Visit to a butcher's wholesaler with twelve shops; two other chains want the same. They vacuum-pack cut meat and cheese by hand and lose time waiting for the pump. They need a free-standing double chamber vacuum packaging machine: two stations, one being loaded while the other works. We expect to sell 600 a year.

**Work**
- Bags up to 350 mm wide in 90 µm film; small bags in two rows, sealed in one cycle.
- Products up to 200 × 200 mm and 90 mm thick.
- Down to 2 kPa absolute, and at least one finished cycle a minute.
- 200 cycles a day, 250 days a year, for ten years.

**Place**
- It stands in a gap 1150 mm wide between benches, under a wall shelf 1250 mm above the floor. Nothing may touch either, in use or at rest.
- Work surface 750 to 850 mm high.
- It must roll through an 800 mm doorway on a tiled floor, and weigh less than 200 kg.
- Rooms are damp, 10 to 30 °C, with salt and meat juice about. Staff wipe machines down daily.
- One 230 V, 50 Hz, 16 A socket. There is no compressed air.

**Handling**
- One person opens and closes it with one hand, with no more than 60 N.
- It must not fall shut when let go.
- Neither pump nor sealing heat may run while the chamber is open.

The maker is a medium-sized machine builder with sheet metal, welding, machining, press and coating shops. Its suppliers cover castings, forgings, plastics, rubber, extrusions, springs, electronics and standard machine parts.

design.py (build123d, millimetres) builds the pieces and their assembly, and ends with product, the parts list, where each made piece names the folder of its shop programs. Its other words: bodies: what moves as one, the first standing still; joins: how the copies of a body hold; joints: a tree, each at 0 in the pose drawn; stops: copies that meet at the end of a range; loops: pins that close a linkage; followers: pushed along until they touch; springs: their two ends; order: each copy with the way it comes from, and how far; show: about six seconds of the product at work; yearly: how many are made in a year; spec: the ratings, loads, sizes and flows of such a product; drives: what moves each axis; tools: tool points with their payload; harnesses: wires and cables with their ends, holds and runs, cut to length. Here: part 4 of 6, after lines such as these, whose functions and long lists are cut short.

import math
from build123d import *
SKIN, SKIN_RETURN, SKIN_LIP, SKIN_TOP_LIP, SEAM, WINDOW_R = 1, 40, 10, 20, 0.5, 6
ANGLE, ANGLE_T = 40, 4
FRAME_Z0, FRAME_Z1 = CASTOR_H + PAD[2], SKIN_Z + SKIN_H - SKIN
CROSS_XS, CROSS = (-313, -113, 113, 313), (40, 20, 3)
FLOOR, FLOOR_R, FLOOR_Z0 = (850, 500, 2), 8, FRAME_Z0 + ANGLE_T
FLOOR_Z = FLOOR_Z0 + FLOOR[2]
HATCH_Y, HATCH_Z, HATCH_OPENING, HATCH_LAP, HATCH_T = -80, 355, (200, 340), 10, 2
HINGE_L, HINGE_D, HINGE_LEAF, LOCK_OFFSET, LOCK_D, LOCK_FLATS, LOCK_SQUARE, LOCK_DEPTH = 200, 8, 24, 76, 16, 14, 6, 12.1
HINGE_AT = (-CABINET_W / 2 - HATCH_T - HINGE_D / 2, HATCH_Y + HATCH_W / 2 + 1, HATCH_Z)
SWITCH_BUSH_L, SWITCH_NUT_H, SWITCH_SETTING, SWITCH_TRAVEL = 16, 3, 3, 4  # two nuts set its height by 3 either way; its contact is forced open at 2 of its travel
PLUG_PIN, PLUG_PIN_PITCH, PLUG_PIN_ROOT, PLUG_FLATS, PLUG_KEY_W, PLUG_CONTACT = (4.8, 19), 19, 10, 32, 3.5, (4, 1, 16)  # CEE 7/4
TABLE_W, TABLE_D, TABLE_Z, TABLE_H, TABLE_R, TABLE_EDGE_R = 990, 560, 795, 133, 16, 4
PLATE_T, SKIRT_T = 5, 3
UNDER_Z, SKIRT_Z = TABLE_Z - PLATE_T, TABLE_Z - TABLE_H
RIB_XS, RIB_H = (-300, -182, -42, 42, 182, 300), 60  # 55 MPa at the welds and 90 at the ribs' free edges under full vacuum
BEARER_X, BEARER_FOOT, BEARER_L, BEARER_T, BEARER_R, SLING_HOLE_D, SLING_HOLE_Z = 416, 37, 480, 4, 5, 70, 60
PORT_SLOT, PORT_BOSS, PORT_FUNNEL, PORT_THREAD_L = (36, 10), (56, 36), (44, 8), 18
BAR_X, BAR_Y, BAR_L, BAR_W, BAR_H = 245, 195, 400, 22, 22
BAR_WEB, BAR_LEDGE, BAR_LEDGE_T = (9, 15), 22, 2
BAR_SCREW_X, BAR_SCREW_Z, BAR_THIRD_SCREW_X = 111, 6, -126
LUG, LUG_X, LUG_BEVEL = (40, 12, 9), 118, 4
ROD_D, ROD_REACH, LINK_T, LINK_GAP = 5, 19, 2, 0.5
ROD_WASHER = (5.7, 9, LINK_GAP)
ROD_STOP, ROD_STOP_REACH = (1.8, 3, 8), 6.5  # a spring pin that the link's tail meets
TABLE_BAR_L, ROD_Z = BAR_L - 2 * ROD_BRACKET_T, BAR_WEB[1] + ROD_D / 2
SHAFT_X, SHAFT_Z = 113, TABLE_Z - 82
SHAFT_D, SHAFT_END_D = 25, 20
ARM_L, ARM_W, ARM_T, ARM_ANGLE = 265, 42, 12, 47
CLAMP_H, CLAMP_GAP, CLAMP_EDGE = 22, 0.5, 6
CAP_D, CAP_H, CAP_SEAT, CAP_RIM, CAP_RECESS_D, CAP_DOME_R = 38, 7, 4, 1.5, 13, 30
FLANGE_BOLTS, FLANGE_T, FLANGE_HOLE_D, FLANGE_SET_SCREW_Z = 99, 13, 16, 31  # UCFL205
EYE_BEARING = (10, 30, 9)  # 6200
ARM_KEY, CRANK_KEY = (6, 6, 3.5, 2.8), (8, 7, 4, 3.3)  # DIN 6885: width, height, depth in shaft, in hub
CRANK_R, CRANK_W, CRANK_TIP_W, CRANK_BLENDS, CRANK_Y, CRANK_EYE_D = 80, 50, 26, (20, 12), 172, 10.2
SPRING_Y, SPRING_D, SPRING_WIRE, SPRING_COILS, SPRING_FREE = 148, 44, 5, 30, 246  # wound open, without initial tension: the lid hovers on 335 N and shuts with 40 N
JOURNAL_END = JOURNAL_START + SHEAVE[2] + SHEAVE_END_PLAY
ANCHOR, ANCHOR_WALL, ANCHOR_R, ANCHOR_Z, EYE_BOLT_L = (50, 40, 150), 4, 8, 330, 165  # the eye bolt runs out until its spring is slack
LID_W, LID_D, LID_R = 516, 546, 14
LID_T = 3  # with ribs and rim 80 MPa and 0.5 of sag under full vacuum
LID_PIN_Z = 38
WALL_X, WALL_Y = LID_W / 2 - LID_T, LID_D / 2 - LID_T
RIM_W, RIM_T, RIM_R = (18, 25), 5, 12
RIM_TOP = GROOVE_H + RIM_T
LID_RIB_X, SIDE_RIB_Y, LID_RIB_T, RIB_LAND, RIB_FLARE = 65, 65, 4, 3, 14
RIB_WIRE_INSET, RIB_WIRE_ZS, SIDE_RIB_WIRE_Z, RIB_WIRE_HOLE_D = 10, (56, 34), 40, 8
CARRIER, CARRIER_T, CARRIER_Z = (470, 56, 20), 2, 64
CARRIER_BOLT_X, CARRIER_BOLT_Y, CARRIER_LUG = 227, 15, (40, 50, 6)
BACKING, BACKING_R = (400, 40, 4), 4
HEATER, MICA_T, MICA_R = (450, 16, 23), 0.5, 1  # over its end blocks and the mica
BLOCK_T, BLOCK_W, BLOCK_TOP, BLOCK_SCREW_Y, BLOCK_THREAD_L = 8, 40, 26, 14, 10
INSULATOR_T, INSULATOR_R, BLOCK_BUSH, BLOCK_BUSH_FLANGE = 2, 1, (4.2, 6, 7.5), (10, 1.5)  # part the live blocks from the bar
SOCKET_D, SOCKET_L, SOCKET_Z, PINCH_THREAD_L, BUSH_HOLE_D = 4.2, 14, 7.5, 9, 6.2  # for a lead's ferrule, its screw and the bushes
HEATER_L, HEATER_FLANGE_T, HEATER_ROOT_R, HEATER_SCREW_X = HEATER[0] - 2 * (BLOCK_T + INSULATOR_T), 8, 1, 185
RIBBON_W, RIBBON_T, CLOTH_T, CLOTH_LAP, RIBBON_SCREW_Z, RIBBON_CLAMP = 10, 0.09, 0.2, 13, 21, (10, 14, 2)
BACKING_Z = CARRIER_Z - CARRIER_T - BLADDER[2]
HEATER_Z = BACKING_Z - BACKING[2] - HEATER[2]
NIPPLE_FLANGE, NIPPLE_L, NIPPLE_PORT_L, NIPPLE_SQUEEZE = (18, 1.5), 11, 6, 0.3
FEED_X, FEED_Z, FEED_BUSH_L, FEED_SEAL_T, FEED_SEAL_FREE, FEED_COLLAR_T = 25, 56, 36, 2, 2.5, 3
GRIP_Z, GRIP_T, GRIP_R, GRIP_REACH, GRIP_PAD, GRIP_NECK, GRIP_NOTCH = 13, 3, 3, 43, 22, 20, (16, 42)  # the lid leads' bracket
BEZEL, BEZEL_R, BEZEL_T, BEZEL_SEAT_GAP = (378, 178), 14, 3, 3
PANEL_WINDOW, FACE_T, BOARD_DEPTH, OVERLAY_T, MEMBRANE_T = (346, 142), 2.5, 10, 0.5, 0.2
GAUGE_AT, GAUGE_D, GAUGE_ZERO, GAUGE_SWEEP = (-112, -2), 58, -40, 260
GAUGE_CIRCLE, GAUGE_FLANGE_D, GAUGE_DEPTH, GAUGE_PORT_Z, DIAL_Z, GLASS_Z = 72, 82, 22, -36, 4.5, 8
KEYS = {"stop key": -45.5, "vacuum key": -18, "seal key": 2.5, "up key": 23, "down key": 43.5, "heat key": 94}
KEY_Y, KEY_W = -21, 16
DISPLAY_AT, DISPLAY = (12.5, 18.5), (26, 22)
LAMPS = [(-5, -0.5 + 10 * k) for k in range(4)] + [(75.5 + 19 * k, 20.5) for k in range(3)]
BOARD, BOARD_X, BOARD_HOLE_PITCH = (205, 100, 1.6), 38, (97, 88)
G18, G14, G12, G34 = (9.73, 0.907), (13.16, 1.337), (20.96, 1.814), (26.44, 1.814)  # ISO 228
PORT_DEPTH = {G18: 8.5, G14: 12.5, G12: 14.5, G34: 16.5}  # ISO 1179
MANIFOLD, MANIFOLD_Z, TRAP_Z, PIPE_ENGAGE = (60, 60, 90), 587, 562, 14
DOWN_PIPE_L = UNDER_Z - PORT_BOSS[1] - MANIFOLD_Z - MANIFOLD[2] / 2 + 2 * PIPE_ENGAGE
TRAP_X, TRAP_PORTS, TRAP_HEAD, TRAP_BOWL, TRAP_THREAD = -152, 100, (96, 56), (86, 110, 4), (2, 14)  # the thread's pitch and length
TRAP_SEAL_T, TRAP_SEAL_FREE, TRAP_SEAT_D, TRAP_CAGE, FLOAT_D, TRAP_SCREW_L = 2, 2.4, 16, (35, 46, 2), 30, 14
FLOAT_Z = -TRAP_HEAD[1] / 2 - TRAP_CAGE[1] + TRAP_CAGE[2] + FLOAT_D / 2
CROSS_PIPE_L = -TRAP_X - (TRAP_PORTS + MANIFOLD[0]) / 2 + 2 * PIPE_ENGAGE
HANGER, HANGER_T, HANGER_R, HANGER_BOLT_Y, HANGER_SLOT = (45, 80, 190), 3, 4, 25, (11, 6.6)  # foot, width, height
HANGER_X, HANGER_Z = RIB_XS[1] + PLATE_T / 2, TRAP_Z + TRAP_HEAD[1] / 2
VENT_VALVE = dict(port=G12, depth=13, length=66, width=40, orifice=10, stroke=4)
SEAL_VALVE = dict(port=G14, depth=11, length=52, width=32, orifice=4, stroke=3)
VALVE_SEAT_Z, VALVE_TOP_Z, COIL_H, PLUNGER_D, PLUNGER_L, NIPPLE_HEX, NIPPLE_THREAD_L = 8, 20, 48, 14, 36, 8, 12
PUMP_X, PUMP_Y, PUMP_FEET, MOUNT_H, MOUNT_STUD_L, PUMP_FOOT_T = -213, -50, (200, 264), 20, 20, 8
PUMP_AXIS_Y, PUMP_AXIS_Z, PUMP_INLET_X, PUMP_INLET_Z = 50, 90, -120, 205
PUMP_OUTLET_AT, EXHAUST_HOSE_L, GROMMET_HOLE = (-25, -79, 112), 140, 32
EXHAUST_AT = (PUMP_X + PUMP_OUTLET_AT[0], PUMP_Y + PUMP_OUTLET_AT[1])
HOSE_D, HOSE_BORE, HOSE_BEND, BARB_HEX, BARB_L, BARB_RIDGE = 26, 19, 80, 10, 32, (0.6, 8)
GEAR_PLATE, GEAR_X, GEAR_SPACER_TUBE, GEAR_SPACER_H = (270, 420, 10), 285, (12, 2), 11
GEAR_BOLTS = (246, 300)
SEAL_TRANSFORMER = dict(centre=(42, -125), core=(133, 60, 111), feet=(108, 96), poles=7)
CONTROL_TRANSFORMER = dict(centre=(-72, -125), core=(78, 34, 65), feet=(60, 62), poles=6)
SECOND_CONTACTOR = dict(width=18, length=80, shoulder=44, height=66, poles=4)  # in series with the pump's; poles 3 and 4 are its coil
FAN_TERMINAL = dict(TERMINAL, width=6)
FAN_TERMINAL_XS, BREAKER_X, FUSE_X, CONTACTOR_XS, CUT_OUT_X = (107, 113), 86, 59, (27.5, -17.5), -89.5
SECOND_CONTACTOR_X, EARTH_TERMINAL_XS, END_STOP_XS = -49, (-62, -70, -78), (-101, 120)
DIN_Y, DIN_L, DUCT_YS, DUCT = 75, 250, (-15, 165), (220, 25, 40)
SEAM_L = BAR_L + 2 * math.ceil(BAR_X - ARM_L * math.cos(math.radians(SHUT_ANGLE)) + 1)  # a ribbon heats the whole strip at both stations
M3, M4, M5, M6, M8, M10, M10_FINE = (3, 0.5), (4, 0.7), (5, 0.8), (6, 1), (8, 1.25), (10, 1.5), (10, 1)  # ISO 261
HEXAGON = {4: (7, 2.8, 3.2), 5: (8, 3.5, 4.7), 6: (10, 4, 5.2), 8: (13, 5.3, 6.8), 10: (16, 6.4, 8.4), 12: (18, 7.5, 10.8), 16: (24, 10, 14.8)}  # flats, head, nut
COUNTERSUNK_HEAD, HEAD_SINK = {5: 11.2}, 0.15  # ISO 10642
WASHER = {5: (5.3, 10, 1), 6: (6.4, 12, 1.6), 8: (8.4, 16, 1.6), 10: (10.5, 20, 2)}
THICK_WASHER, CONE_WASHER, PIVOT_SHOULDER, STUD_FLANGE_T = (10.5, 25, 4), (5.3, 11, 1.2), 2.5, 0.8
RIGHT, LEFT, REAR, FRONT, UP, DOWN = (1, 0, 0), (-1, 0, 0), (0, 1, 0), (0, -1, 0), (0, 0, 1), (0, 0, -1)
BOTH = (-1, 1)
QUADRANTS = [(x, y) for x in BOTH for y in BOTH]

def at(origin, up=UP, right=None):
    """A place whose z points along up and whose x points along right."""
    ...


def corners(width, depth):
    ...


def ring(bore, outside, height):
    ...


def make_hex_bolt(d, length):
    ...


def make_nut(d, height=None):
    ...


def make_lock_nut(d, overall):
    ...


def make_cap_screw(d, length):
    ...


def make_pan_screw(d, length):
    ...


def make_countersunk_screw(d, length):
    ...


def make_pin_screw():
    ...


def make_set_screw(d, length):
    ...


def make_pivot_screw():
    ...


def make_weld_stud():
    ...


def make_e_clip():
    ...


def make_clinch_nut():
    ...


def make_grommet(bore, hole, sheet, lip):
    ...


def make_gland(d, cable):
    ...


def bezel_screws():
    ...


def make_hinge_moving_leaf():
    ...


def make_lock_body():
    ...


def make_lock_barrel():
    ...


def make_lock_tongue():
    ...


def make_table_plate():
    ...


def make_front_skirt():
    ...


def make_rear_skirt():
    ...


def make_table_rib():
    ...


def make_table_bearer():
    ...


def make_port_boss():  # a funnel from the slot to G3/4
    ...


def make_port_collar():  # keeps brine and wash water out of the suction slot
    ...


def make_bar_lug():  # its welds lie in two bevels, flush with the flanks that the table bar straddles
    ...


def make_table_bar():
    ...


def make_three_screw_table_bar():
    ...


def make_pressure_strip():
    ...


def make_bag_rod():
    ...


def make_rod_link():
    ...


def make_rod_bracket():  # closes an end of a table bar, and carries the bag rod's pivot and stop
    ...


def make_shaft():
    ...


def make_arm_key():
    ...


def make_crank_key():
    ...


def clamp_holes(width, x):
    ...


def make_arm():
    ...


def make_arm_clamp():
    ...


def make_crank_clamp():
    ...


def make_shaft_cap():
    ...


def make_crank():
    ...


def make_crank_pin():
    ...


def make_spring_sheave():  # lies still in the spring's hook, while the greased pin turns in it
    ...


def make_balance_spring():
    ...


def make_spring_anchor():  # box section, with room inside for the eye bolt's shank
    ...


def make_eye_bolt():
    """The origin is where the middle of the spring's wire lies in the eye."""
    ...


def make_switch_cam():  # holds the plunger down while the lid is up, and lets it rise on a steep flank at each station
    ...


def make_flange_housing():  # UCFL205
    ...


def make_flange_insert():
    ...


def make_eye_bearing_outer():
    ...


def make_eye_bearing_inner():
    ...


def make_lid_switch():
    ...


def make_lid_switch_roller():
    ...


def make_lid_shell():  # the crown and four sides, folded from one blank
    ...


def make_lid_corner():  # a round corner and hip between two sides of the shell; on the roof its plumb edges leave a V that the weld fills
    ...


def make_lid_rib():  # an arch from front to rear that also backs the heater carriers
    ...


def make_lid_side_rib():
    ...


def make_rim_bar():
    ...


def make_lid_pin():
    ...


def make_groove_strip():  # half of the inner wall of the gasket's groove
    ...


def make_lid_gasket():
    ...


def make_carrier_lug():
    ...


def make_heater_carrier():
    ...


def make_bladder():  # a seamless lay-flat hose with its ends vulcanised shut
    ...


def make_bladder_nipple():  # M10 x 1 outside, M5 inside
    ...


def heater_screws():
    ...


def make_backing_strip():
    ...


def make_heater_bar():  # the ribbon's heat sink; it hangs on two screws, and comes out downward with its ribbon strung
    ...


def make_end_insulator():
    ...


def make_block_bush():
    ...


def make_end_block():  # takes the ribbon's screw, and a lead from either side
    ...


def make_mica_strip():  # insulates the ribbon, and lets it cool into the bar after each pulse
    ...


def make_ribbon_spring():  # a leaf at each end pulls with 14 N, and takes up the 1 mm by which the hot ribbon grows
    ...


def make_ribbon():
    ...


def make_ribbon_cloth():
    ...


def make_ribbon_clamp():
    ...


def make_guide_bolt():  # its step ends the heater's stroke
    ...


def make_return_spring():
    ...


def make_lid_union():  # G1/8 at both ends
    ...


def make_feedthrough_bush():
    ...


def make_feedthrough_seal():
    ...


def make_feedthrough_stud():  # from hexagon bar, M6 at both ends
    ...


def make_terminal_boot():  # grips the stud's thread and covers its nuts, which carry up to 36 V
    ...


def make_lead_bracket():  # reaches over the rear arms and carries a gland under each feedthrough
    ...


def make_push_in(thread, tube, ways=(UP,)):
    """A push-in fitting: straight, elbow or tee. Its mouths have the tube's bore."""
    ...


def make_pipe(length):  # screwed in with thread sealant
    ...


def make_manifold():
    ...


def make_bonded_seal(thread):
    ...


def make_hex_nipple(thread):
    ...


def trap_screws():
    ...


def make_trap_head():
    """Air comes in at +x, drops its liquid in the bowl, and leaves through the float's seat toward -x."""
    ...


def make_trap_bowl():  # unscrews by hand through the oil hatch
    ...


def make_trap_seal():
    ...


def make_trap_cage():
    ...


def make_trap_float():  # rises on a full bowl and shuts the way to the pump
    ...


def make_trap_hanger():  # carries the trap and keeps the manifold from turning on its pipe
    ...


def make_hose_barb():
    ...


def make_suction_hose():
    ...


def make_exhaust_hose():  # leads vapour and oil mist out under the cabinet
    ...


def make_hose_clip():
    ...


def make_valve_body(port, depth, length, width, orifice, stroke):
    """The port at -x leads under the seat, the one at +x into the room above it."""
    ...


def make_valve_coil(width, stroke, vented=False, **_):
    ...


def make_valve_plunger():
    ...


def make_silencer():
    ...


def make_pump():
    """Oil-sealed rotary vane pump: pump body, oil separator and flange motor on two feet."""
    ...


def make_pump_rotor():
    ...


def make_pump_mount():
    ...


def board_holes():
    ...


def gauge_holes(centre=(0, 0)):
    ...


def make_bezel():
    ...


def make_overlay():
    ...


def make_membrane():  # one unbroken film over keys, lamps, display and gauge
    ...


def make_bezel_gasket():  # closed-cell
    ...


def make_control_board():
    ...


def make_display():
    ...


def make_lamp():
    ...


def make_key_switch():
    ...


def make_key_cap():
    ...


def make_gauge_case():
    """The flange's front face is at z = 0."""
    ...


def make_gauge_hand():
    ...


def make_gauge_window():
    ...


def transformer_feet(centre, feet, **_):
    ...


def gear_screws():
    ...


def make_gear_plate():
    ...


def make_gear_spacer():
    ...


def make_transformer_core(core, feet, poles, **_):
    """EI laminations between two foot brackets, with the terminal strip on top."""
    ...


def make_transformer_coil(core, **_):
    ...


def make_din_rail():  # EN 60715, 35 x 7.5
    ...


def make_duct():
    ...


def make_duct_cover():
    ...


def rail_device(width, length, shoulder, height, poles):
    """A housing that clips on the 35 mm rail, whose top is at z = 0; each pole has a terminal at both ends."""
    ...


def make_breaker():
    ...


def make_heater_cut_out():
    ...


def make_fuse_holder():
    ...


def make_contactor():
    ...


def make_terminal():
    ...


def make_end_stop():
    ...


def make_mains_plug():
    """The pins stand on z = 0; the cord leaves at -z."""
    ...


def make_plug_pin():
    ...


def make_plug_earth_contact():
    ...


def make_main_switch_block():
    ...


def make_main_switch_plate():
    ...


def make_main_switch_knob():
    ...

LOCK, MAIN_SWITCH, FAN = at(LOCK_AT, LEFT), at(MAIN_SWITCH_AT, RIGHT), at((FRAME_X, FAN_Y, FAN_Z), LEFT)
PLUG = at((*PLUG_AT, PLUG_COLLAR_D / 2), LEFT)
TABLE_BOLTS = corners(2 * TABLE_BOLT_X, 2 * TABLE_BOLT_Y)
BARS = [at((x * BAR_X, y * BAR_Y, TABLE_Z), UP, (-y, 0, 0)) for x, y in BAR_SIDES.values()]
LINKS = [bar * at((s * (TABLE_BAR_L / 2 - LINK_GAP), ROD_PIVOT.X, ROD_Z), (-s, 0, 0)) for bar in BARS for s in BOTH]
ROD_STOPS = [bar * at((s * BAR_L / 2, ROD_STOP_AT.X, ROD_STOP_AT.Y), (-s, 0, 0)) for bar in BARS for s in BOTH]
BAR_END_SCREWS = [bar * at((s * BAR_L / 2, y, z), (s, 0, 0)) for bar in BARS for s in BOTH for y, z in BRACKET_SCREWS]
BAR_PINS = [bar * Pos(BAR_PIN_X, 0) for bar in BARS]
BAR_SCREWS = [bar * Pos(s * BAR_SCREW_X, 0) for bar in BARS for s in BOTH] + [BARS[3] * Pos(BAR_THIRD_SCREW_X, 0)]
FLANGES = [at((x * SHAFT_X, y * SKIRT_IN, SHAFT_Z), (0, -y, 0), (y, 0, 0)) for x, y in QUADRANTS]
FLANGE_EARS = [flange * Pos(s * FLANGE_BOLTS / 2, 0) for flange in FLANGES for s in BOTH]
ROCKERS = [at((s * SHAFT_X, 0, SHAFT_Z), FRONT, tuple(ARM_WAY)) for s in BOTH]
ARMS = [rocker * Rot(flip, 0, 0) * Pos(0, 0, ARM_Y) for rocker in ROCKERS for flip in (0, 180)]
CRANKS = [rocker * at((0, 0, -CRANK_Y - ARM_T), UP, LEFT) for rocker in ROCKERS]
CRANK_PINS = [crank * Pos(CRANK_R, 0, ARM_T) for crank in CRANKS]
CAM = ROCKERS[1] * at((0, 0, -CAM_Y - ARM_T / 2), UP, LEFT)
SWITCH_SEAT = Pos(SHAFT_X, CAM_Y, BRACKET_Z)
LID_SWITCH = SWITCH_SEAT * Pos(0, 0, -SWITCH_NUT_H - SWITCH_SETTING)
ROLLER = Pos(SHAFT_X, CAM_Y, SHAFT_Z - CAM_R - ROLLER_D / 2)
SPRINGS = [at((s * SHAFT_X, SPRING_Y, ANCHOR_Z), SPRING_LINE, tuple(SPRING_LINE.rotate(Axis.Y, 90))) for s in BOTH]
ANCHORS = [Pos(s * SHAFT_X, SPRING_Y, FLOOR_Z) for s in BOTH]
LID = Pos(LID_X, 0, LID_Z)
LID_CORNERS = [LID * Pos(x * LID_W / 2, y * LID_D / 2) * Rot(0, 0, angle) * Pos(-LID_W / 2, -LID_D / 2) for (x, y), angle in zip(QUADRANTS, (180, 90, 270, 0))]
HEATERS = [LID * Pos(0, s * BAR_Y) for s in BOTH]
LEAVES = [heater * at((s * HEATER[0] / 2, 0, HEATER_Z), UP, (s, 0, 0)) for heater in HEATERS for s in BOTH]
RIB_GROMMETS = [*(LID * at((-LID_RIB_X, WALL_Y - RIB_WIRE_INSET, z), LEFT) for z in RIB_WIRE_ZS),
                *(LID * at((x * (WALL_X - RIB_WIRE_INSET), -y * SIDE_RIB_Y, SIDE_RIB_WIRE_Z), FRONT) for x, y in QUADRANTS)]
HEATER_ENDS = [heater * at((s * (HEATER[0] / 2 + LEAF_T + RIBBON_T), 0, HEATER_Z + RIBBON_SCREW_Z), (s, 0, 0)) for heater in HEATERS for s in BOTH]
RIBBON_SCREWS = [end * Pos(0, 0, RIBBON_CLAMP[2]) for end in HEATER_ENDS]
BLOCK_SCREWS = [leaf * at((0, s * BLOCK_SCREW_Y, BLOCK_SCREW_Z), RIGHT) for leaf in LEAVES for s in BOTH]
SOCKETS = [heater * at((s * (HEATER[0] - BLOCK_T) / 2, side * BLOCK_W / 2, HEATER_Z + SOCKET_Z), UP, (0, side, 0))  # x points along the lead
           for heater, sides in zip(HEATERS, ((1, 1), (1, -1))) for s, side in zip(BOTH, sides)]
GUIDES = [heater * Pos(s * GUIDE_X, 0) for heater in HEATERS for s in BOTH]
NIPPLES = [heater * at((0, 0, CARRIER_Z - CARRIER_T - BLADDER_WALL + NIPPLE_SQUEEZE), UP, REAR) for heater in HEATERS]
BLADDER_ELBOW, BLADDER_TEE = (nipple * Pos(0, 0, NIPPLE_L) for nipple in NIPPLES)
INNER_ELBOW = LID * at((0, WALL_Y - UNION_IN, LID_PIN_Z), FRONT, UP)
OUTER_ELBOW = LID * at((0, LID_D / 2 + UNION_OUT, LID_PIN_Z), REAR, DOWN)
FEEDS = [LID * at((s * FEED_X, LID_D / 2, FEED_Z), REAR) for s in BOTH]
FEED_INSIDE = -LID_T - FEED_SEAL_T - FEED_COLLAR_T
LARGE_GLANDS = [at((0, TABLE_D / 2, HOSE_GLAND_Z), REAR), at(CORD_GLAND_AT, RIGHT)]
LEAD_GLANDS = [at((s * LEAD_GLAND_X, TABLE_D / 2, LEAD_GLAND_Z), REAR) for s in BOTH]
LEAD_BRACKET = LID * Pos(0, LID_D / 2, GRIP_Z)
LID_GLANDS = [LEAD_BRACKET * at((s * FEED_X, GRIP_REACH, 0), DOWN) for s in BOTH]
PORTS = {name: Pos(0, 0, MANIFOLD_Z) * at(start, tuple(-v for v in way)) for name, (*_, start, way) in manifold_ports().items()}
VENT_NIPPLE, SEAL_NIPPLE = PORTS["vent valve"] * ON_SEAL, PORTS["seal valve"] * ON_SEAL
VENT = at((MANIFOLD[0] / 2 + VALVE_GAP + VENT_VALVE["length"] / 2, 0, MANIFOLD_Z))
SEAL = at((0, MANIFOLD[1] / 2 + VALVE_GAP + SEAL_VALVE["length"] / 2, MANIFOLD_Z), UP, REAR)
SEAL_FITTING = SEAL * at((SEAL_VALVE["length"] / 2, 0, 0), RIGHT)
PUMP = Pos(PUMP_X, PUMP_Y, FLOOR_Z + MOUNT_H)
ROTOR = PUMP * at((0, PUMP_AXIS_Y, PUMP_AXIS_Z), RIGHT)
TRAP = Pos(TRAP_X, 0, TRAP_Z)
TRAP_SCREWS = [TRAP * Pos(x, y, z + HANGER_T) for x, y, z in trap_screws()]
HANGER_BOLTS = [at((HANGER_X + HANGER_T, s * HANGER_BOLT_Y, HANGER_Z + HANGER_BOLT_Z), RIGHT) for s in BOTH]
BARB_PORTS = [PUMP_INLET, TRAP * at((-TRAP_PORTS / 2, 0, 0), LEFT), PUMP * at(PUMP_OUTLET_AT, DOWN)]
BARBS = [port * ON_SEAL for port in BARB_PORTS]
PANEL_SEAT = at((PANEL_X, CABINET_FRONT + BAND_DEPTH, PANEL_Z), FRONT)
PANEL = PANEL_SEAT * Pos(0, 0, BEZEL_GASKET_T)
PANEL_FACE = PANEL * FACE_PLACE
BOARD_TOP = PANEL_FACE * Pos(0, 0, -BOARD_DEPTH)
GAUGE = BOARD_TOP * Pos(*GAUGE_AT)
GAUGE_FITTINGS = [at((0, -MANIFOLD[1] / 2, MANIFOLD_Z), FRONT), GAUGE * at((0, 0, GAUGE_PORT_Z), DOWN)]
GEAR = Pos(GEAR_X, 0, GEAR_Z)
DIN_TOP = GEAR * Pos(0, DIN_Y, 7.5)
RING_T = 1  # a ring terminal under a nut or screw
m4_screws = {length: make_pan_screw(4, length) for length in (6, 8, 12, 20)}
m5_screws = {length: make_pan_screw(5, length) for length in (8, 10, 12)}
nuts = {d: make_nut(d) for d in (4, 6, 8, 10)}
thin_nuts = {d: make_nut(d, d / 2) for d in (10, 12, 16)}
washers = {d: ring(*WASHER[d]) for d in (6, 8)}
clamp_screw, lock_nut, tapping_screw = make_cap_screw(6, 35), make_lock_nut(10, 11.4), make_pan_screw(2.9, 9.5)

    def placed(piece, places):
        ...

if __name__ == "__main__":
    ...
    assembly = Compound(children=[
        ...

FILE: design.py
        Pos(HINGE_AT) * make_hinge_moving_leaf(),  # Hinge moving leaf-1
        LOCK * make_lock_body(),  # Lock body-1
        LOCK * make_lock_barrel(),  # Lock barrel-1
        LOCK * at((0, 0, -HATCH_T), DOWN) * thin_nuts[16],  # Lock nut-1
        LOCK * Pos(0, 0, -LOCK_DEPTH) * make_lock_tongue(),  # Lock tongue-1
        LOCK * at((0, 0, -LOCK_DEPTH - 2), DOWN) * m4_screws[8],  # Tongue screw-1

        Pos(0, 0, UNDER_Z) * make_table_plate(),  # Table plate-1
        Pos(0, 0, SKIRT_Z) * make_front_skirt(),  # Front skirt-1
        at((0, 0, SKIRT_Z), UP, LEFT) * make_rear_skirt(),  # Rear skirt-1
        *placed(make_table_rib(), (at((x, 0, UNDER_Z - RIB_H / 2), RIGHT) for x in RIB_XS)),  # Table rib
        *placed(make_table_bearer(), (at((s * BEARER_X, 0, FRAME_Z1), UP, (s, 0, 0)) for s in BOTH)),  # Table bearer
        Pos(0, 0, UNDER_Z) * make_port_boss(),  # Port boss-1
        Pos(0, 0, TABLE_Z) * make_port_collar(),  # Port collar-1
        *placed(make_hex_bolt(8, 20), (at((x, y, FRAME_Z1 - ANGLE_T), DOWN) for x, y in TABLE_BOLTS)),  # Table bolt
        *placed(nuts[8], (Pos(x, y, FRAME_Z1 + BEARER_T) for x, y in TABLE_BOLTS)),  # Table nut
        *placed(make_bar_lug(), (bar * Pos(s * LUG_X, 0) for bar in BARS for s in BOTH)),  # Bar lug
        *placed(make_weld_stud(), BAR_PINS),  # Bar pin
        *placed(make_table_bar(), BARS[:3]),  # Table bar
        BARS[3] * make_three_screw_table_bar(),  # Three screw table bar-1
        *placed(m4_screws[6], (place * at((0, -LUG[1] / 2 - 6, BAR_SCREW_Z), FRONT) for place in BAR_SCREWS)),  # Bar screw
        *placed(make_pressure_strip(), (bar * Pos(0, 0, BAR_WEB[1]) for bar in BARS)),  # Pressure strip
        *placed(make_rod_bracket(), (bar * at((x, 0, 0), RIGHT) for bar in BARS for x in (-BAR_L / 2, TABLE_BAR_L / 2))),  # Rod bracket
        *placed(make_pan_screw(3, 12), BAR_END_SCREWS),  # Bracket screw
        *placed(ring(*ROD_STOP), ROD_STOPS),  # Rod stop pin
        *placed(make_bag_rod(), (bar * at((0, -ROD_REACH, ROD_Z), RIGHT) for bar in BARS)),  # Bag rod
        *placed(make_rod_link(), LINKS),  # Rod link
        *placed(ring(*ROD_WASHER), (link * Pos(0, 0, -LINK_GAP) for link in LINKS)),  # Rod wave washer
        *placed(make_pivot_screw(), (link * Pos(0, 0, PIVOT_SHOULDER - LINK_GAP) for link in LINKS)),  # Rod pivot screw

        *placed(make_flange_housing(), FLANGES),  # Flange housing
        *placed(make_flange_insert(), FLANGES),  # Flange insert
        *placed(make_set_screw(6, 6), (flange * at((0, 0, FLANGE_SET_SCREW_Z), way) * Pos(0, 0, SHAFT_D / 2 + 6) for flange in FLANGES for way in (LEFT, FRONT))),  # Insert set screw
        *placed(make_pan_screw(10, 30), (ear * at((0, 0, -SKIRT_T), DOWN) for ear in FLANGE_EARS)),  # Flange screw
        *placed(ring(*THICK_WASHER), (ear * Pos(0, 0, FLANGE_T) for ear in FLANGE_EARS)),  # Flange washer
        *placed(nuts[10], (ear * Pos(0, 0, FLANGE_T + THICK_WASHER[2]) for ear in FLANGE_EARS)),  # Flange nut

        *placed(make_shaft(), ROCKERS),  # Shaft
        *placed(make_arm(), ARMS),  # Arm
        *placed(make_arm_key(), (arm * Pos(SHAFT_END_D / 2 - ARM_KEY[2], 0) for arm in ARMS)),  # Arm key
        *placed(make_arm_clamp(), ARMS),  # Arm clamp
        *placed(clamp_screw, (arm * at(hole, LEFT) for arm in ARMS for hole in clamp_holes(ARM_W, -CLAMP_H))),  # Arm screw
        *placed(make_shaft_cap(), (arm * Pos(0, 0, ARM_T) for arm in ARMS)),  # Shaft cap
        *placed(make_pan_screw(6, 16), (arm * Pos(0, 0, ARM_T + CAP_SEAT) for arm in ARMS)),  # Shaft cap screw
        *placed(make_eye_bearing_outer(), (arm * Pos(ARM_L, 0, ARM_T - EYE_BEARING[2]) for arm in ARMS)),  # Eye bearing outer
        *placed(make_eye_bearing_inner(), (arm * Pos(ARM_L, 0, ARM_T - EYE_BEARING[2]) for arm in ARMS)),  # Eye bearing inner
        *placed(make_pin_screw(), (arm * Pos(ARM_L, 0, ARM_T) for arm in ARMS)),  # Pin screw
        *placed(make_crank(), CRANKS),  # Crank
        *placed(make_crank_key(), (crank * Pos(SHAFT_D / 2 - CRANK_KEY[2], 0, ARM_T / 2) for crank in CRANKS)),  # Crank key
        CAM * make_switch_cam(),  # Switch cam-1
        *placed(make_crank_clamp(), (*CRANKS, CAM)),  # Crank clamp
        *placed(clamp_screw, (hub * at(hole, LEFT) for hub in (*CRANKS, CAM) for hole in clamp_holes(CRANK_W, -CLAMP_H))),  # Crank screw
        *placed(make_crank_pin(), CRANK_PINS),  # Crank pin
        *placed(make_spring_sheave(), (pin * Pos(0, 0, CRANK_Y - SPRING_Y) for pin in CRANK_PINS)),  # Spring sheave
        *placed(make_e_clip(), (pin * Pos(0, 0, JOURNAL_END) for pin in CRANK_PINS)),  # Sheave clip
        *placed(lock_nut, (crank * at((CRANK_R, 0, 0), DOWN) for crank in CRANKS)),  # Crank pin nut
        *placed(make_balance_spring(), SPRINGS),  # Balance spring
        *placed(make_eye_bolt(), (Pos(spring.position) for spring in SPRINGS)),  # Eye bolt
        *placed(nuts[10], (anchor * at((0, 0, ANCHOR[2] - z), way) for z, way in ((0, UP), (ANCHOR_WALL, DOWN)) for anchor in ANCHORS)),  # Eye bolt nut
        *placed(make_spring_anchor(), ANCHORS),  # Spring anchor
        *placed(make_hex_bolt(10, 25), (anchor * Pos(0, 0, ANCHOR_WALL) for anchor in ANCHORS)),  # Anchor bolt
        *placed(lock_nut, (anchor * at((0, 0, -FLOOR[2] - CROSS[2]), DOWN) for anchor in ANCHORS)),  # Anchor nut
        LID_SWITCH * make_lid_switch(),  # Lid switch-1
        ROLLER * make_lid_switch_roller(),  # Lid switch roller-1
        *placed(make_nut(12, SWITCH_NUT_H), (SWITCH_SEAT * Pos(0, 0, z) for z in (-SWITCH_NUT_H, ANGLE_T))),  # Lid switch nut

        LID * make_lid_shell(),  # Lid shell-1
        *placed(make_lid_corner(), LID_CORNERS),  # Lid corner
        *placed(make_lid_rib(), (LID * at((s * LID_RIB_X, 0, 0), RIGHT) for s in BOTH)),  # Lid rib
        *placed(make_lid_side_rib(), (LID * at((0, y * SIDE_RIB_Y, 0), (0, -x, 0), (x, 0, 0)) for x, y in QUADRANTS)),  # Lid side rib
        *placed(make_grommet(5, RIB_WIRE_HOLE_D, LID_RIB_T, 1.2), (place * Pos(0, 0, -LID_RIB_T / 2) for place in RIB_GROMMETS)),  # Rib grommet
        *placed(make_lid_pin(), (LID * at((x * SHAFT_X, y * LID_D / 2, LID_PIN_Z), (0, y, 0)) for x, y in QUADRANTS)),  # Lid pin
        *placed(make_rim_bar(), (LID * at((0, 0, RIM_TOP - RIM_T / 2), (0, 0, x * y), (x, 0, 0)) for x, y in QUADRANTS)),  # Rim bar
        *placed(make_groove_strip(), (LID * Rot(0, 0, angle) for angle in (0, 180))),  # Groove strip
        LID * make_lid_gasket(),  # Lid gasket-1
        *placed(make_carrier_lug(), (heater * at((s * WALL_X, 0, CARRIER_Z), UP, (s, 0, 0)) for heater in HEATERS for s in BOTH)),  # Carrier lug
        *placed(make_heater_carrier(), (heater * Pos(0, 0, CARRIER_Z) for heater in HEATERS)),  # Heater carrier
        *placed(m5_screws[10], (heater * at((x, y, CARRIER_Z - CARRIER_T), DOWN) for heater in HEATERS for x, y in corners(2 * CARRIER_BOLT_X, 2 * CARRIER_BOLT_Y))),  # Carrier screw
        *placed(make_bladder(), (heater * Pos(0, 0, CARRIER_Z - CARRIER_T) for heater in HEATERS)),  # Bladder
        *placed(make_bladder_nipple(), NIPPLES),  # Bladder nipple
        *placed(thin_nuts[10], (heater * Pos(0, 0, CARRIER_Z) for heater in HEATERS)),  # Nipple nut
        *placed(make_backing_strip(), (heater * Pos(0, 0, BACKING_Z) for heater in HEATERS)),  # Backing strip
        *placed(make_heater_bar(), (heater * Pos(0, 0, HEATER_Z) for heater in HEATERS)),  # Heater bar
        *placed(make_cap_screw(5, 12), (heater * at((x, y, BACKING_Z - BACKING[2] - HEATER_FLANGE_T), DOWN) for heater in HEATERS for x, y in heater_screws())),  # Heater screw
        *placed(make_end_block(), LEAVES),  # End block
        *placed(make_end_insulator(), (leaf * at((-BLOCK_T, 0, (HEATER[2] + MICA_T) / 2), RIGHT) for leaf in LEAVES)),  # End insulator
        *placed(make_block_bush(), BLOCK_SCREWS),  # Block bush
        *placed(m4_screws[20], (place * Pos(0, 0, BLOCK_BUSH_FLANGE[1]) for place in BLOCK_SCREWS)),  # Block screw
        *placed(make_set_screw(4, 6), (socket * at((BLOCK_SCREW_Y - BLOCK_W / 2, 0, MICA_T - SOCKET_Z), DOWN) for socket in SOCKETS)),  # Pinch screw
        *placed(make_mica_strip(), (heater * Pos(0, 0, HEATER_Z) for heater in HEATERS)),  # Mica strip
        *placed(make_ribbon(), (heater * Pos(0, 0, HEATER_Z) for heater in HEATERS)),  # Ribbon
        *placed(make_ribbon_cloth(), (heater * Pos(0, 0, HEATER_Z) for heater in HEATERS)),  # Ribbon cloth
        *placed(make_ribbon_spring(), LEAVES),  # Ribbon spring
        *placed(make_ribbon_clamp(), HEATER_ENDS),  # Ribbon clamp
        *placed(ring(*CONE_WASHER), RIBBON_SCREWS),  # Ribbon washer
        *placed(make_hex_bolt(5, 10), (place * Pos(0, 0, CONE_WASHER[2]) for place in RIBBON_SCREWS)),  # Ribbon screw
        *placed(make_guide_bolt(), (guide * Pos(0, 0, BACKING_Z) for guide in GUIDES)),  # Guide bolt
        *placed(make_countersunk_screw(5, 12), (guide * at((0, 0, BACKING_Z - BACKING[2] + HEAD_SINK), DOWN) for guide in GUIDES)),  # Guide screw
        *placed(make_return_spring(), (guide * Pos(0, 0, CARRIER_Z) for guide in GUIDES)),  # Return spring
        LID * at((0, LID_D / 2, LID_PIN_Z), REAR) * make_lid_union(),  # Lid union-1
        OUTER_ELBOW * make_push_in(G18[0], 10, [RIGHT]),  # Outer elbow-1
        INNER_ELBOW * make_push_in(G18[0], 6, [RIGHT]),  # Inner elbow-1
        BLADDER_TEE * make_push_in(5, 6, [RIGHT, LEFT]),  # Bladder tee-1
        BLADDER_ELBOW * make_push_in(5, 6, [RIGHT]),  # Bladder elbow-1
        *placed(make_feedthrough_bush(), FEEDS),  # Feedthrough bush
        *placed(make_feedthrough_seal(), (feed * Pos(0, 0, -LID_T - FEED_SEAL_FREE) for feed in FEEDS)),  # Feedthrough seal
        *placed(make_feedthrough_stud(), (feed * Pos(0, 0, -LID_T - FEED_SEAL_T) for feed in FEEDS)),  # Feedthrough stud
        *placed(nuts[6], (feed * Pos(0, 0, z) for z in (FEED_BUSH_L, FEED_BUSH_L + HEXAGON[6][2] + RING_T, FEED_INSIDE - RING_T - HEXAGON[6][2]) for feed in FEEDS)),  # Feedthrough nut
        *placed(make_terminal_boot(), (feed * Pos(0, 0, FEED_BUSH_L) for feed in FEEDS)),  # Terminal boot
        *placed(make_gland(16, 10), LARGE_GLANDS),  # Large gland
        *placed(thin_nuts[16], (gland * at((0, 0, -wall), DOWN) for gland, wall in zip(LARGE_GLANDS, (SKIRT_T, SKIN)))),  # Large gland nut
        LEAD_BRACKET * make_lead_bracket(),  # Lead bracket-1
        *placed(make_gland(12, 5), LEAD_GLANDS + LID_GLANDS),  # Lead gland
        *placed(thin_nuts[12], (gland * at((0, 0, -wall), DOWN) for glands, wall in ((LEAD_GLANDS, SKIRT_T), (LID_GLANDS, GRIP_T)) for gland in glands)),  # Lead gland nut

        Pos(0, 0, MANIFOLD_Z + MANIFOLD[2] / 2 - PIPE_ENGAGE) * make_pipe(DOWN_PIPE_L),  # Down pipe-1
        Pos(0, 0, MANIFOLD_Z) * make_manifold(),  # Manifold-1
        PORTS["pump"] * Pos(0, 0, -PIPE_ENGAGE) * make_pipe(CROSS_PIPE_L),  # Cross pipe-1
        TRAP * make_trap_head(),  # Trap head-1
        TRAP * Pos(0, 0, -TRAP_HEAD[1] / 2 - TRAP_SEAL_FREE) * make_trap_seal(),  # Trap seal-1
        TRAP * Pos(0, 0, -TRAP_HEAD[1] / 2 - TRAP_SEAL_T) * make_trap_bowl(),  # Trap bowl-1
        TRAP * Pos(0, 0, -TRAP_HEAD[1] / 2) * make_trap_cage(),  # Trap cage-1
        TRAP * Pos(0, 0, FLOAT_Z) * make_trap_float(),  # Trap float-1
        Pos(HANGER_X, 0, HANGER_Z) * make_trap_hanger(),  # Trap hanger-1
        *placed(washers[6], HANGER_BOLTS + TRAP_SCREWS),  # Hanger washer
        *placed(make_hex_bolt(6, 16), (place * Pos(0, 0, WASHER[6][2]) for place in HANGER_BOLTS + TRAP_SCREWS)),  # Hanger bolt
        *placed(nuts[6], (place * at((0, 0, -HANGER_T - PLATE_T), DOWN) for place in HANGER_BOLTS)),  # Hanger nut
        *placed(make_bonded_seal(G34), BARB_PORTS),  # Large bonded washer
        *placed(make_bonded_seal(G12), (PORTS["vent valve"], VENT_NIPPLE * Pos(0, 0, NIPPLE_HEX))),  # Middle bonded washer
        *placed(make_bonded_seal(G14), (PORTS["seal valve"], SEAL_NIPPLE * Pos(0, 0, NIPPLE_HEX))),  # Small bonded washer
        VENT_NIPPLE * make_hex_nipple(G12[0]),  # Vent nipple-1
        VENT * make_valve_body(**VENT_VALVE),  # Vent valve body-1
        VENT * Pos(0, 0, VALVE_TOP_Z) * make_valve_coil(**VENT_VALVE),  # Vent valve coil-1
        VENT * Pos(0, 0, VALVE_SEAT_Z) * make_valve_plunger(),  # Vent valve plunger-1
        VENT * at((VENT_VALVE["length"] / 2, 0, 0), RIGHT) * make_silencer(),  # Silencer-1
        SEAL_NIPPLE * make_hex_nipple(G14[0]),  # Seal nipple-1
        SEAL * make_valve_body(**SEAL_VALVE),  # Seal valve body-1
        SEAL * Pos(0, 0, VALVE_TOP_Z) * make_valve_coil(**SEAL_VALVE, vented=True),  # Seal valve coil-1
        SEAL * Pos(0, 0, VALVE_SEAT_Z + SEAL_VALVE["stroke"]) * make_valve_plunger(),  # Seal valve plunger-1
        SEAL_FITTING * make_push_in(G14[0], 10),  # Seal valve fitting-1
        *placed(make_push_in(G18[0], 6), GAUGE_FITTINGS),  # Gauge fitting
        PUMP * make_pump(),  # Pump-1
        ROTOR * make_pump_rotor(),  # Pump rotor-1
        *placed(make_pump_mount(), (PUMP * Pos(x, y, -MOUNT_H) for x, y in corners(*PUMP_FEET))),  # Pump mount
        *placed(make_lock_nut(8, 9.2), (PUMP * at((x, y, z), way) for z, way in ((-MOUNT_H - FLOOR[2] - CROSS[2], DOWN), (PUMP_FOOT_T, UP)) for x, y in corners(*PUMP_FEET))),  # Pump nut
        *placed(make_hose_barb(), BARBS),  # Hose barb
        BARBS[0] * Pos(0, 0, BARB_HEX) * make_suction_hose(),  # Suction hose-1
        BARBS[2] * Pos(0, 0, BARB_HEX) * make_exhaust_hose(),  # Exhaust hose-1
        Pos(*EXHAUST_AT, FLOOR_Z0) * make_grommet(HOSE_D, GROMMET_HOLE, FLOOR[2], 3),  # Grommet-1
        *placed(make_hose_clip(), (barb * Pos(0, 0, BARB_HEX + BARB_L / 2) for barb in BARBS)),  # Hose clip

        PANEL_FACE * make_bezel(),  # Bezel-1
        PANEL_SEAT * make_bezel_gasket(),  # Bezel gasket-1
        *placed(make_clinch_nut(), (PANEL_SEAT * at((x, y, -SKIN), DOWN) for x, y in bezel_screws())),  # Clinch nut
        *placed(m5_screws[10], (PANEL * Pos(x, y, BEZEL_T) for x, y in bezel_screws())),  # Bezel screw
        PANEL_FACE * make_overlay(),  # Overlay-1
        PANEL_FACE * Pos(0, 0, OVERLAY_T) * make_membrane(),  # Membrane-1
        BOARD_TOP * Pos(0, 0, -BOARD[2]) * make_control_board(),  # Control board-1
        *placed(tapping_screw, (BOARD_TOP * at((x, y, -BOARD[2]), DOWN) for x, y in board_holes() + gauge_holes(GAUGE_AT))),  # Panel screw
        BOARD_TOP * Pos(*DISPLAY_AT) * make_display(),  # Display-1
        *placed(make_lamp(), (BOARD_TOP * Pos(*lamp) for lamp in LAMPS)),  # Lamp
        *placed(make_key_switch(), (BOARD_TOP * Pos(x, KEY_Y) for x in KEYS.values())),  # Key switch
        *placed(make_key_cap(), (BOARD_TOP * Pos(x, KEY_Y) for x in KEYS.values())),  # Key cap
        GAUGE * make_gauge_case(),  # Gauge case-1
        GAUGE * Rot(0, 0, GAUGE_ZERO) * make_gauge_hand(),  # Gauge hand-1
        GAUGE * Pos(0, 0, GLASS_Z) * make_gauge_window(),  # Gauge window-1

        GEAR * make_gear_plate(),  # Gear plate-1
        *placed(make_gear_spacer(), (Pos(GEAR_X + x, y, FLOOR_Z) for x, y in corners(*GEAR_BOLTS))),  # Gear spacer
        *placed(make_hex_bolt(6, 30), (GEAR * Pos(x, y) for x, y in corners(*GEAR_BOLTS))),  # Gear plate bolt
        *placed(nuts[6], (at((GEAR_X + x, y, FLOOR_Z0), DOWN) for x, y in corners(*GEAR_BOLTS))),  # Gear plate nut
        GEAR * Pos(*SEAL_TRANSFORMER["centre"]) * make_transformer_core(**SEAL_TRANSFORMER),  # Sealing transformer-1
        GEAR * Pos(*SEAL_TRANSFORMER["centre"]) * make_transformer_coil(**SEAL_TRANSFORMER),  # Sealing transformer coil-1
        GEAR * Pos(*CONTROL_TRANSFORMER["centre"]) * make_transformer_core(**CONTROL_TRANSFORMER),  # Control transformer-1
        GEAR * Pos(*CONTROL_TRANSFORMER["centre"]) * make_transformer_coil(**CONTROL_TRANSFORMER),  # Control transformer coil-1
        *placed(m5_screws[12], (GEAR * Pos(x, y, 2) for x, y in transformer_feet(**SEAL_TRANSFORMER) + transformer_feet(**CONTROL_TRANSFORMER))),  # Transformer screw
        GEAR * Pos(0, DIN_Y) * make_din_rail(),  # DIN rail-1
        *placed(make_duct(), (GEAR * Pos(0, y) for y in DUCT_YS)),  # Duct
        *placed(make_duct_cover(), (GEAR * Pos(0, y, DUCT[2]) for y in DUCT_YS)),  # Duct cover
        *placed(m5_screws[12], (GEAR * Pos(x, y, 1 if y == DIN_Y else 2) for x, y in gear_screws())),  # Rail screw
        DIN_TOP * Pos(BREAKER_X, 0) * make_breaker(),  # Breaker-1
        DIN_TOP * Pos(FUSE_X, 0) * make_fuse_holder(),  # Fuse holder-1
        DIN_TOP * Pos(CUT_OUT_X, 0) * make_heater_cut_out(),  # Heater cut-out-1
        *placed(make_contactor(), (DIN_TOP * Pos(x, 0) for x in CONTACTOR_XS)),  # Contactor
        DIN_TOP * Pos(SECOND_CONTACTOR_X, 0) * rail_device(**SECOND_CONTACTOR),  # Second contactor-1
        *placed(make_terminal(), (DIN_TOP * Pos(x, 0) for x in EARTH_TERMINAL_XS)),  # Earth terminal
        *placed(rail_device(**FAN_TERMINAL), (DIN_TOP * Pos(x, 0) for x in FAN_TERMINAL_XS)),  # Fan terminal
        *placed(make_end_stop(), (DIN_TOP * Pos(x, 0) for x in END_STOP_XS)),  # End stop
        PLUG * make_mains_plug(),  # Mains plug-1
        *placed(make_plug_pin(), (PLUG * Pos(s * PLUG_PIN_PITCH / 2, 0) for s in BOTH)),  # Plug pin
        *placed(make_plug_earth_contact(), (PLUG * Rot(0, 0, angle) * Pos(0, PLUG_FLATS / 2) for angle in (0, 180))),  # Plug earth contact
        MAIN_SWITCH * make_main_switch_plate(),  # Main switch plate-1
        MAIN_SWITCH * Pos(0, 0, 4) * make_main_switch_knob(),  # Main switch knob-1
        MAIN_SWITCH * Pos(0, 0, -SKIN) * make_main_switch_block(),  # Main switch block-1
    ])


# ================================================================ product
def made(material, finish, *names, **more):
    return {name: {"folder": name.lower().replace(" ", "_"), "material": material, "finish": finish, **more} for name in names}


def bought(what, finish, *names, **more):
    return {name: {"bought": what, "finish": finish, **more} for name in names}


def male(size, start, end):
    return {"male": True, "d": size[0], "pitch": size[1], "from": start, "to": end}


def female(size, start, end):
    return {**male(size, start, end), "male": False}


def on_z(z0, z1):
    return (0, 0, z0), (0, 0, z1)


def nipple_threads(size):
    return [male(size, *on_z(0, -NIPPLE_THREAD_L)), male(size, *on_z(NIPPLE_HEX, NIPPLE_HEX + NIPPLE_THREAD_L))]


def pipe_threads(length):
    return [male(G34, *on_z(0, PORT_THREAD_L)), male(G34, *on_z(length, length - PORT_THREAD_L))]


def valve_ports(port, depth, length, **_):
    return [female(port, (s * length / 2, 0, 0), (s * (length / 2 - depth), 0, 0)) for s in BOTH]


def copies(name, count, share=0):
    """That many copies in a row: the first lot, or a later one."""
    return [f"{name}-{share * count + k + 1}" for k in range(count)]


def lot(share, counts):
    return [copy for name, count in counts.items() for copy in copies(name, count, share)]


def spot(place, x=0, y=0, z=0):
    return [round(v, 3) for v in (place * Pos(x, y, z)).position]


def way_of(place, way=UP):
    return [round(v, 6) for v in (place * Pos(way)).position - place.position]


def put(names, way=UP, travel=40, **more):
    return {"put": [names] if isinstance(names, str) else names, "from": way, "travel": travel, **more}


def singly(names, way=UP, travel=40):
    return [put(name, way, travel) for name in names]


def put_each(name, places, way=UP, travel=40, first=1):
    """One step a copy, each from that side of its own place."""
    return [put(f"{name}-{k}", way_of(place, way), travel) for k, place in enumerate(places, first)]


def carry(names, *path):
    return {"put": [names] if isinstance(names, str) else names, "path": path}


def group(name, *steps):
    return {"group": name, "steps": steps}


def joint(name, kind, on, moves, place, axis=UP, **more):
    return {"name": name, "type": kind, "on": on, "moves": moves, "at": spot(place), "axis": way_of(place, axis), **more}


def joined(how, base, others):
    return [[other, base, how] for other in others]


STAINLESS, BRUSHED, POLISHED, ZINC, BLACK = "stainless steel 304", "stainless steel", "polished stainless steel", "zinc steel", "black plastic"
CASTOR_UNIT = "swivel castor 95 x 32 with brake, polyurethane tyre, plate 92 x 64, 100 kg"
PUMP_UNIT = "rotary vane vacuum pump 20 m3/h with motor 230 V 750 W 2800 rpm, thermal cut-out, check valve and oil mist filter"
VENT_UNIT = "solenoid valve 2/2 normally closed, G1/2, for vacuum, 24 V 20 W"
SEAL_UNIT = "solenoid valve 3/2 normally open, G1/4, for vacuum, 24 V 12 W"
TRAP_UNIT = "vacuum liquid trap G3/4 with clear 0.5 l bowl and float shut-off"
FAN_UNIT = "axial fan 120 x 38 with shaded-pole motor, 230 V 20 W, 2600 rpm, 130 m3/h, impedance protected"
GAUGE_UNIT = "vacuum gauge 60 mm, 0 to -100 kPa, panel flange, rear port G1/8"
SEAL_TRANSFORMER_UNIT = "sealing transformer 230 V to 28, 32, 36 V, 500 VA, 1200 VA for 4 s in 25 s, with thermal fuse"
CONTROL_TRANSFORMER_UNIT = "control transformer 230 V to 11 and 24 V, 60 VA"
LID_SWITCH_UNIT = "limit switch with roller plunger and positively opening contact, M12 x 1 bush, 24 V 1 A"
MAIN_SWITCH_UNIT = "rotary main switch operator, padlockable, for a 22 mm hole"
PLUG_UNIT = "mains plug CEE 7/4, 250 V 16 A, moulded on its cord"
BLADDER_UNIT = "air bag for a 400 mm sealing bar: seamless fabric-reinforced rubber hose 50 flat, vulcanised ends, nipple M10 x 1, 3 bar"
FLANGE_UNIT = "flange bearing unit UCFL205, sealed and greased for life"
LOCK_UNIT = "quarter-turn cam lock 16 mm that keeps its key, as the pull, while it is open"
KEY_UNIT = "tact switch 12 x 12 with square cap, 12 V 50 mA"

PIECES = {
    **made("mild steel S235", "black paint", "Bottom rail", "Top rail", "Side rail", "Corner post", "Cross member", "Castor pad", "Long neck strip", "Side neck strip",
           "Switch bracket", "Cable bar", "Line bracket"),
    **made(STAINLESS, BRUSHED, "Floor plate", "Front skin", "Left skin", "Right skin", "Rear cover", "Oil hatch", "Table plate", "Front skirt", "Rear skirt", "Table rib", "Table bearer",
           "Bar lug", "Bag rod", "Rod link", "Shaft", "Crank", "Switch cam", "Crank clamp", "Crank pin",
           "Lid shell", "Lid rib", "Lid side rib", "Lid pin", "Rim bar", "Groove strip", "Carrier lug", "Heater carrier", "Return spring",
           "Port boss", "Lid union", "Guide bolt", "Trap hanger", "Hinge stiffener"),  # the return spring's wire is drawn spring-hard
    **made(STAINLESS, POLISHED, "Arm", "Arm clamp", "Shaft cap", "Lacing strip"),
    **made("aluminium 6063-T6", "aluminium", "Table bar", "Three screw table bar"),
    **made("aluminium 6061-T6", "aluminium", "Gear spacer", "Manifold"),
    **made("silicone", "#dfe5f2 rubber", "Pressure strip"),
    **made("spring steel", "blackened steel", "Balance spring"),
    **made("mild steel S235", "black paint", "Spring anchor"),
    **made("phosphor bronze", "bronze", "Spring sheave"),
    **made("rubber NBR", "black rubber", "Feedthrough seal"),
    **made("brass C360", "brass", "End block", "Feedthrough stud"),
    **made("brass C260", "brass", "Ribbon clamp"),
    **made("phosphor bronze", "bronze", "Ribbon spring", flexible=True),
    **made("mica sheet", "#b8b2a0 plastic", "Mica strip"),
    **made("G10 laminate", "#b9a94a plastic", "Gear plate"),
    **made("aluminium 6063-T6", "aluminium", "Heater bar"),
    **made("acetal (POM)", "white plastic", "Feedthrough bush"),
    **made("ABS V0", "#08080a plastic", "Bezel"),
    **made("PET", "#a9b9e2 plastic", "Overlay"),
    **made("FR4", "green plastic", "Control board"),
    **made("PET", "clear", "Membrane", flexible=True),
    **made("foam", "black rubber", "Bezel gasket"),

    **made(STAINLESS, BRUSHED, "Port collar", "Rod bracket", "Backing strip", "Lead bracket", "Lid corner"),
    **made("G10 laminate", "#b9a94a plastic", "End insulator"),

    **bought(CASTOR_UNIT, ZINC, "Castor plate", "Castor fork", "Brake pedal", material="steel"),
    **bought(CASTOR_UNIT, "#66799c plastic", "Wheel hub", material="PP"),
    **bought(CASTOR_UNIT, "#86081f plastic", "Tyre", material="rubber PU"),
    **bought(CASTOR_UNIT, BLACK, "Pedal pad", material="PP"),
    **bought(FLANGE_UNIT, "#33507a paint", "Flange housing", material="cast iron", grams=520),
    **bought(FLANGE_UNIT, "steel", "Flange insert", material="steel", grams=120,
             threads=[female(M6, Vector(way) * SHAFT_D / 2 + (0, 0, FLANGE_SET_SCREW_Z), Vector(way) * 17 + (0, 0, FLANGE_SET_SCREW_Z)) for way in (LEFT, FRONT)]),
    **bought("open stainless ball bearing S6200, 10 x 30 x 9", "chrome", "Eye bearing outer", "Eye bearing inner", material="stainless steel 440C"),
    **bought("parallel key DIN 6885 B 6 x 6 x 12, A4", BRUSHED, "Arm key", material="stainless steel 316"),
    **bought("parallel key DIN 6885 A 8 x 7 x 20", "steel", "Crank key", material="steel C45"),
    **bought("eye bolt M10 x 150", ZINC, "Eye bolt", material="steel", threads=[male(M10, *on_z(-19, -EYE_BOLT_L - 3.3))]),
    **bought("silicone V-lip seal profile 10 x 21, 50 Shore A, spliced to a ring with moulded corners", "#cdd4e8 rubber", "Lid gasket", material="silicone"),
    **bought(BLADDER_UNIT, "#23408e rubber", "Bladder", material="rubber CR"),
    **bought(BLADDER_UNIT, "brass", "Bladder nipple", material="brass", threads=[male(M10_FINE, *on_z(NIPPLE_L, 2)), female(M5, *on_z(NIPPLE_L, NIPPLE_L - NIPPLE_PORT_L))]),
    **bought(f"nickel-chromium sealing ribbon {RIBBON_W} x {RIBBON_T}, {SEAM_L} long between copper-plated cold ends, 0.52 ohm, 16.5 V 520 W pulsed", "steel", "Ribbon", material="nichrome", flexible=True),
    **bought("self-adhesive PTFE glass cloth tape 0.2", "#a9835a plastic", "Ribbon cloth", material="fabric", flexible=True),
    **bought("weld-on stainless butt hinge 200 x 48", BRUSHED, "Hinge fixed leaf", "Hinge moving leaf", material=STAINLESS),
    **bought(LOCK_UNIT, "chrome", "Lock body", material="zinc", threads=[male((16, 1), *on_z(0, -12))]),
    **bought(LOCK_UNIT, "chrome", "Lock barrel", material="zinc", threads=[female(M4, *on_z(-LOCK_DEPTH - 1.8, 8 - LOCK_DEPTH))]),
    **bought("cranked tongue 32 mm for a cam lock", ZINC, "Lock tongue", material="steel"),
    **bought(PUMP_UNIT, "#4b5560 paint", "Pump", material="cast iron", grams=16500,
             threads=[female(G34, port, Vector(port) + Vector(way) * PORT_DEPTH[G34]) for port, way in (((PUMP_INLET_X, PUMP_AXIS_Y, PUMP_INLET_Z), DOWN), (PUMP_OUTLET_AT, UP))]),
    **bought(PUMP_UNIT, "steel", "Pump rotor", material="steel", grams=4500),
    **bought("rubber mount 30 x 20 with two M8 x 20 studs", "black rubber", "Pump mount", grams=50,
             threads=[male(M8, *on_z(0, -MOUNT_STUD_L)), male(M8, *on_z(MOUNT_H, MOUNT_H + MOUNT_STUD_L))]),
    **bought(VENT_UNIT, "brass", "Vent valve body", material="brass", grams=380, threads=valve_ports(**VENT_VALVE)),
    **bought(VENT_UNIT, BLACK, "Vent valve coil", grams=240),
    **bought(VENT_UNIT, "steel", "Vent valve plunger", material="stainless steel 430"),
    **bought(SEAL_UNIT, "brass", "Seal valve body", material="brass", grams=190, threads=valve_ports(**SEAL_VALVE)),
    **bought(SEAL_UNIT, BLACK, "Seal valve coil", grams=150),
    **bought(SEAL_UNIT, "steel", "Seal valve plunger", material="stainless steel 430"),
    **bought("stainless barrel nipple G3/4 x 150", BRUSHED, "Down pipe", material=STAINLESS, threads=pipe_threads(DOWN_PIPE_L)),
    **bought("stainless barrel nipple G3/4 x 100", BRUSHED, "Cross pipe", material=STAINLESS, threads=pipe_threads(CROSS_PIPE_L)),
    **bought(TRAP_UNIT, "aluminium", "Trap head", material="aluminium", grams=650,
             threads=[*valve_ports(G34, PORT_DEPTH[G34], TRAP_PORTS), *(female(M6, hole, Vector(hole) - (0, 0, TRAP_SCREW_L)) for hole in trap_screws()),
                      female((TRAP_BOWL[0], TRAP_THREAD[0]), *on_z(-TRAP_HEAD[1] / 2 - TRAP_SEAL_T - TRAP_THREAD[1], -TRAP_HEAD[1] / 2))]),
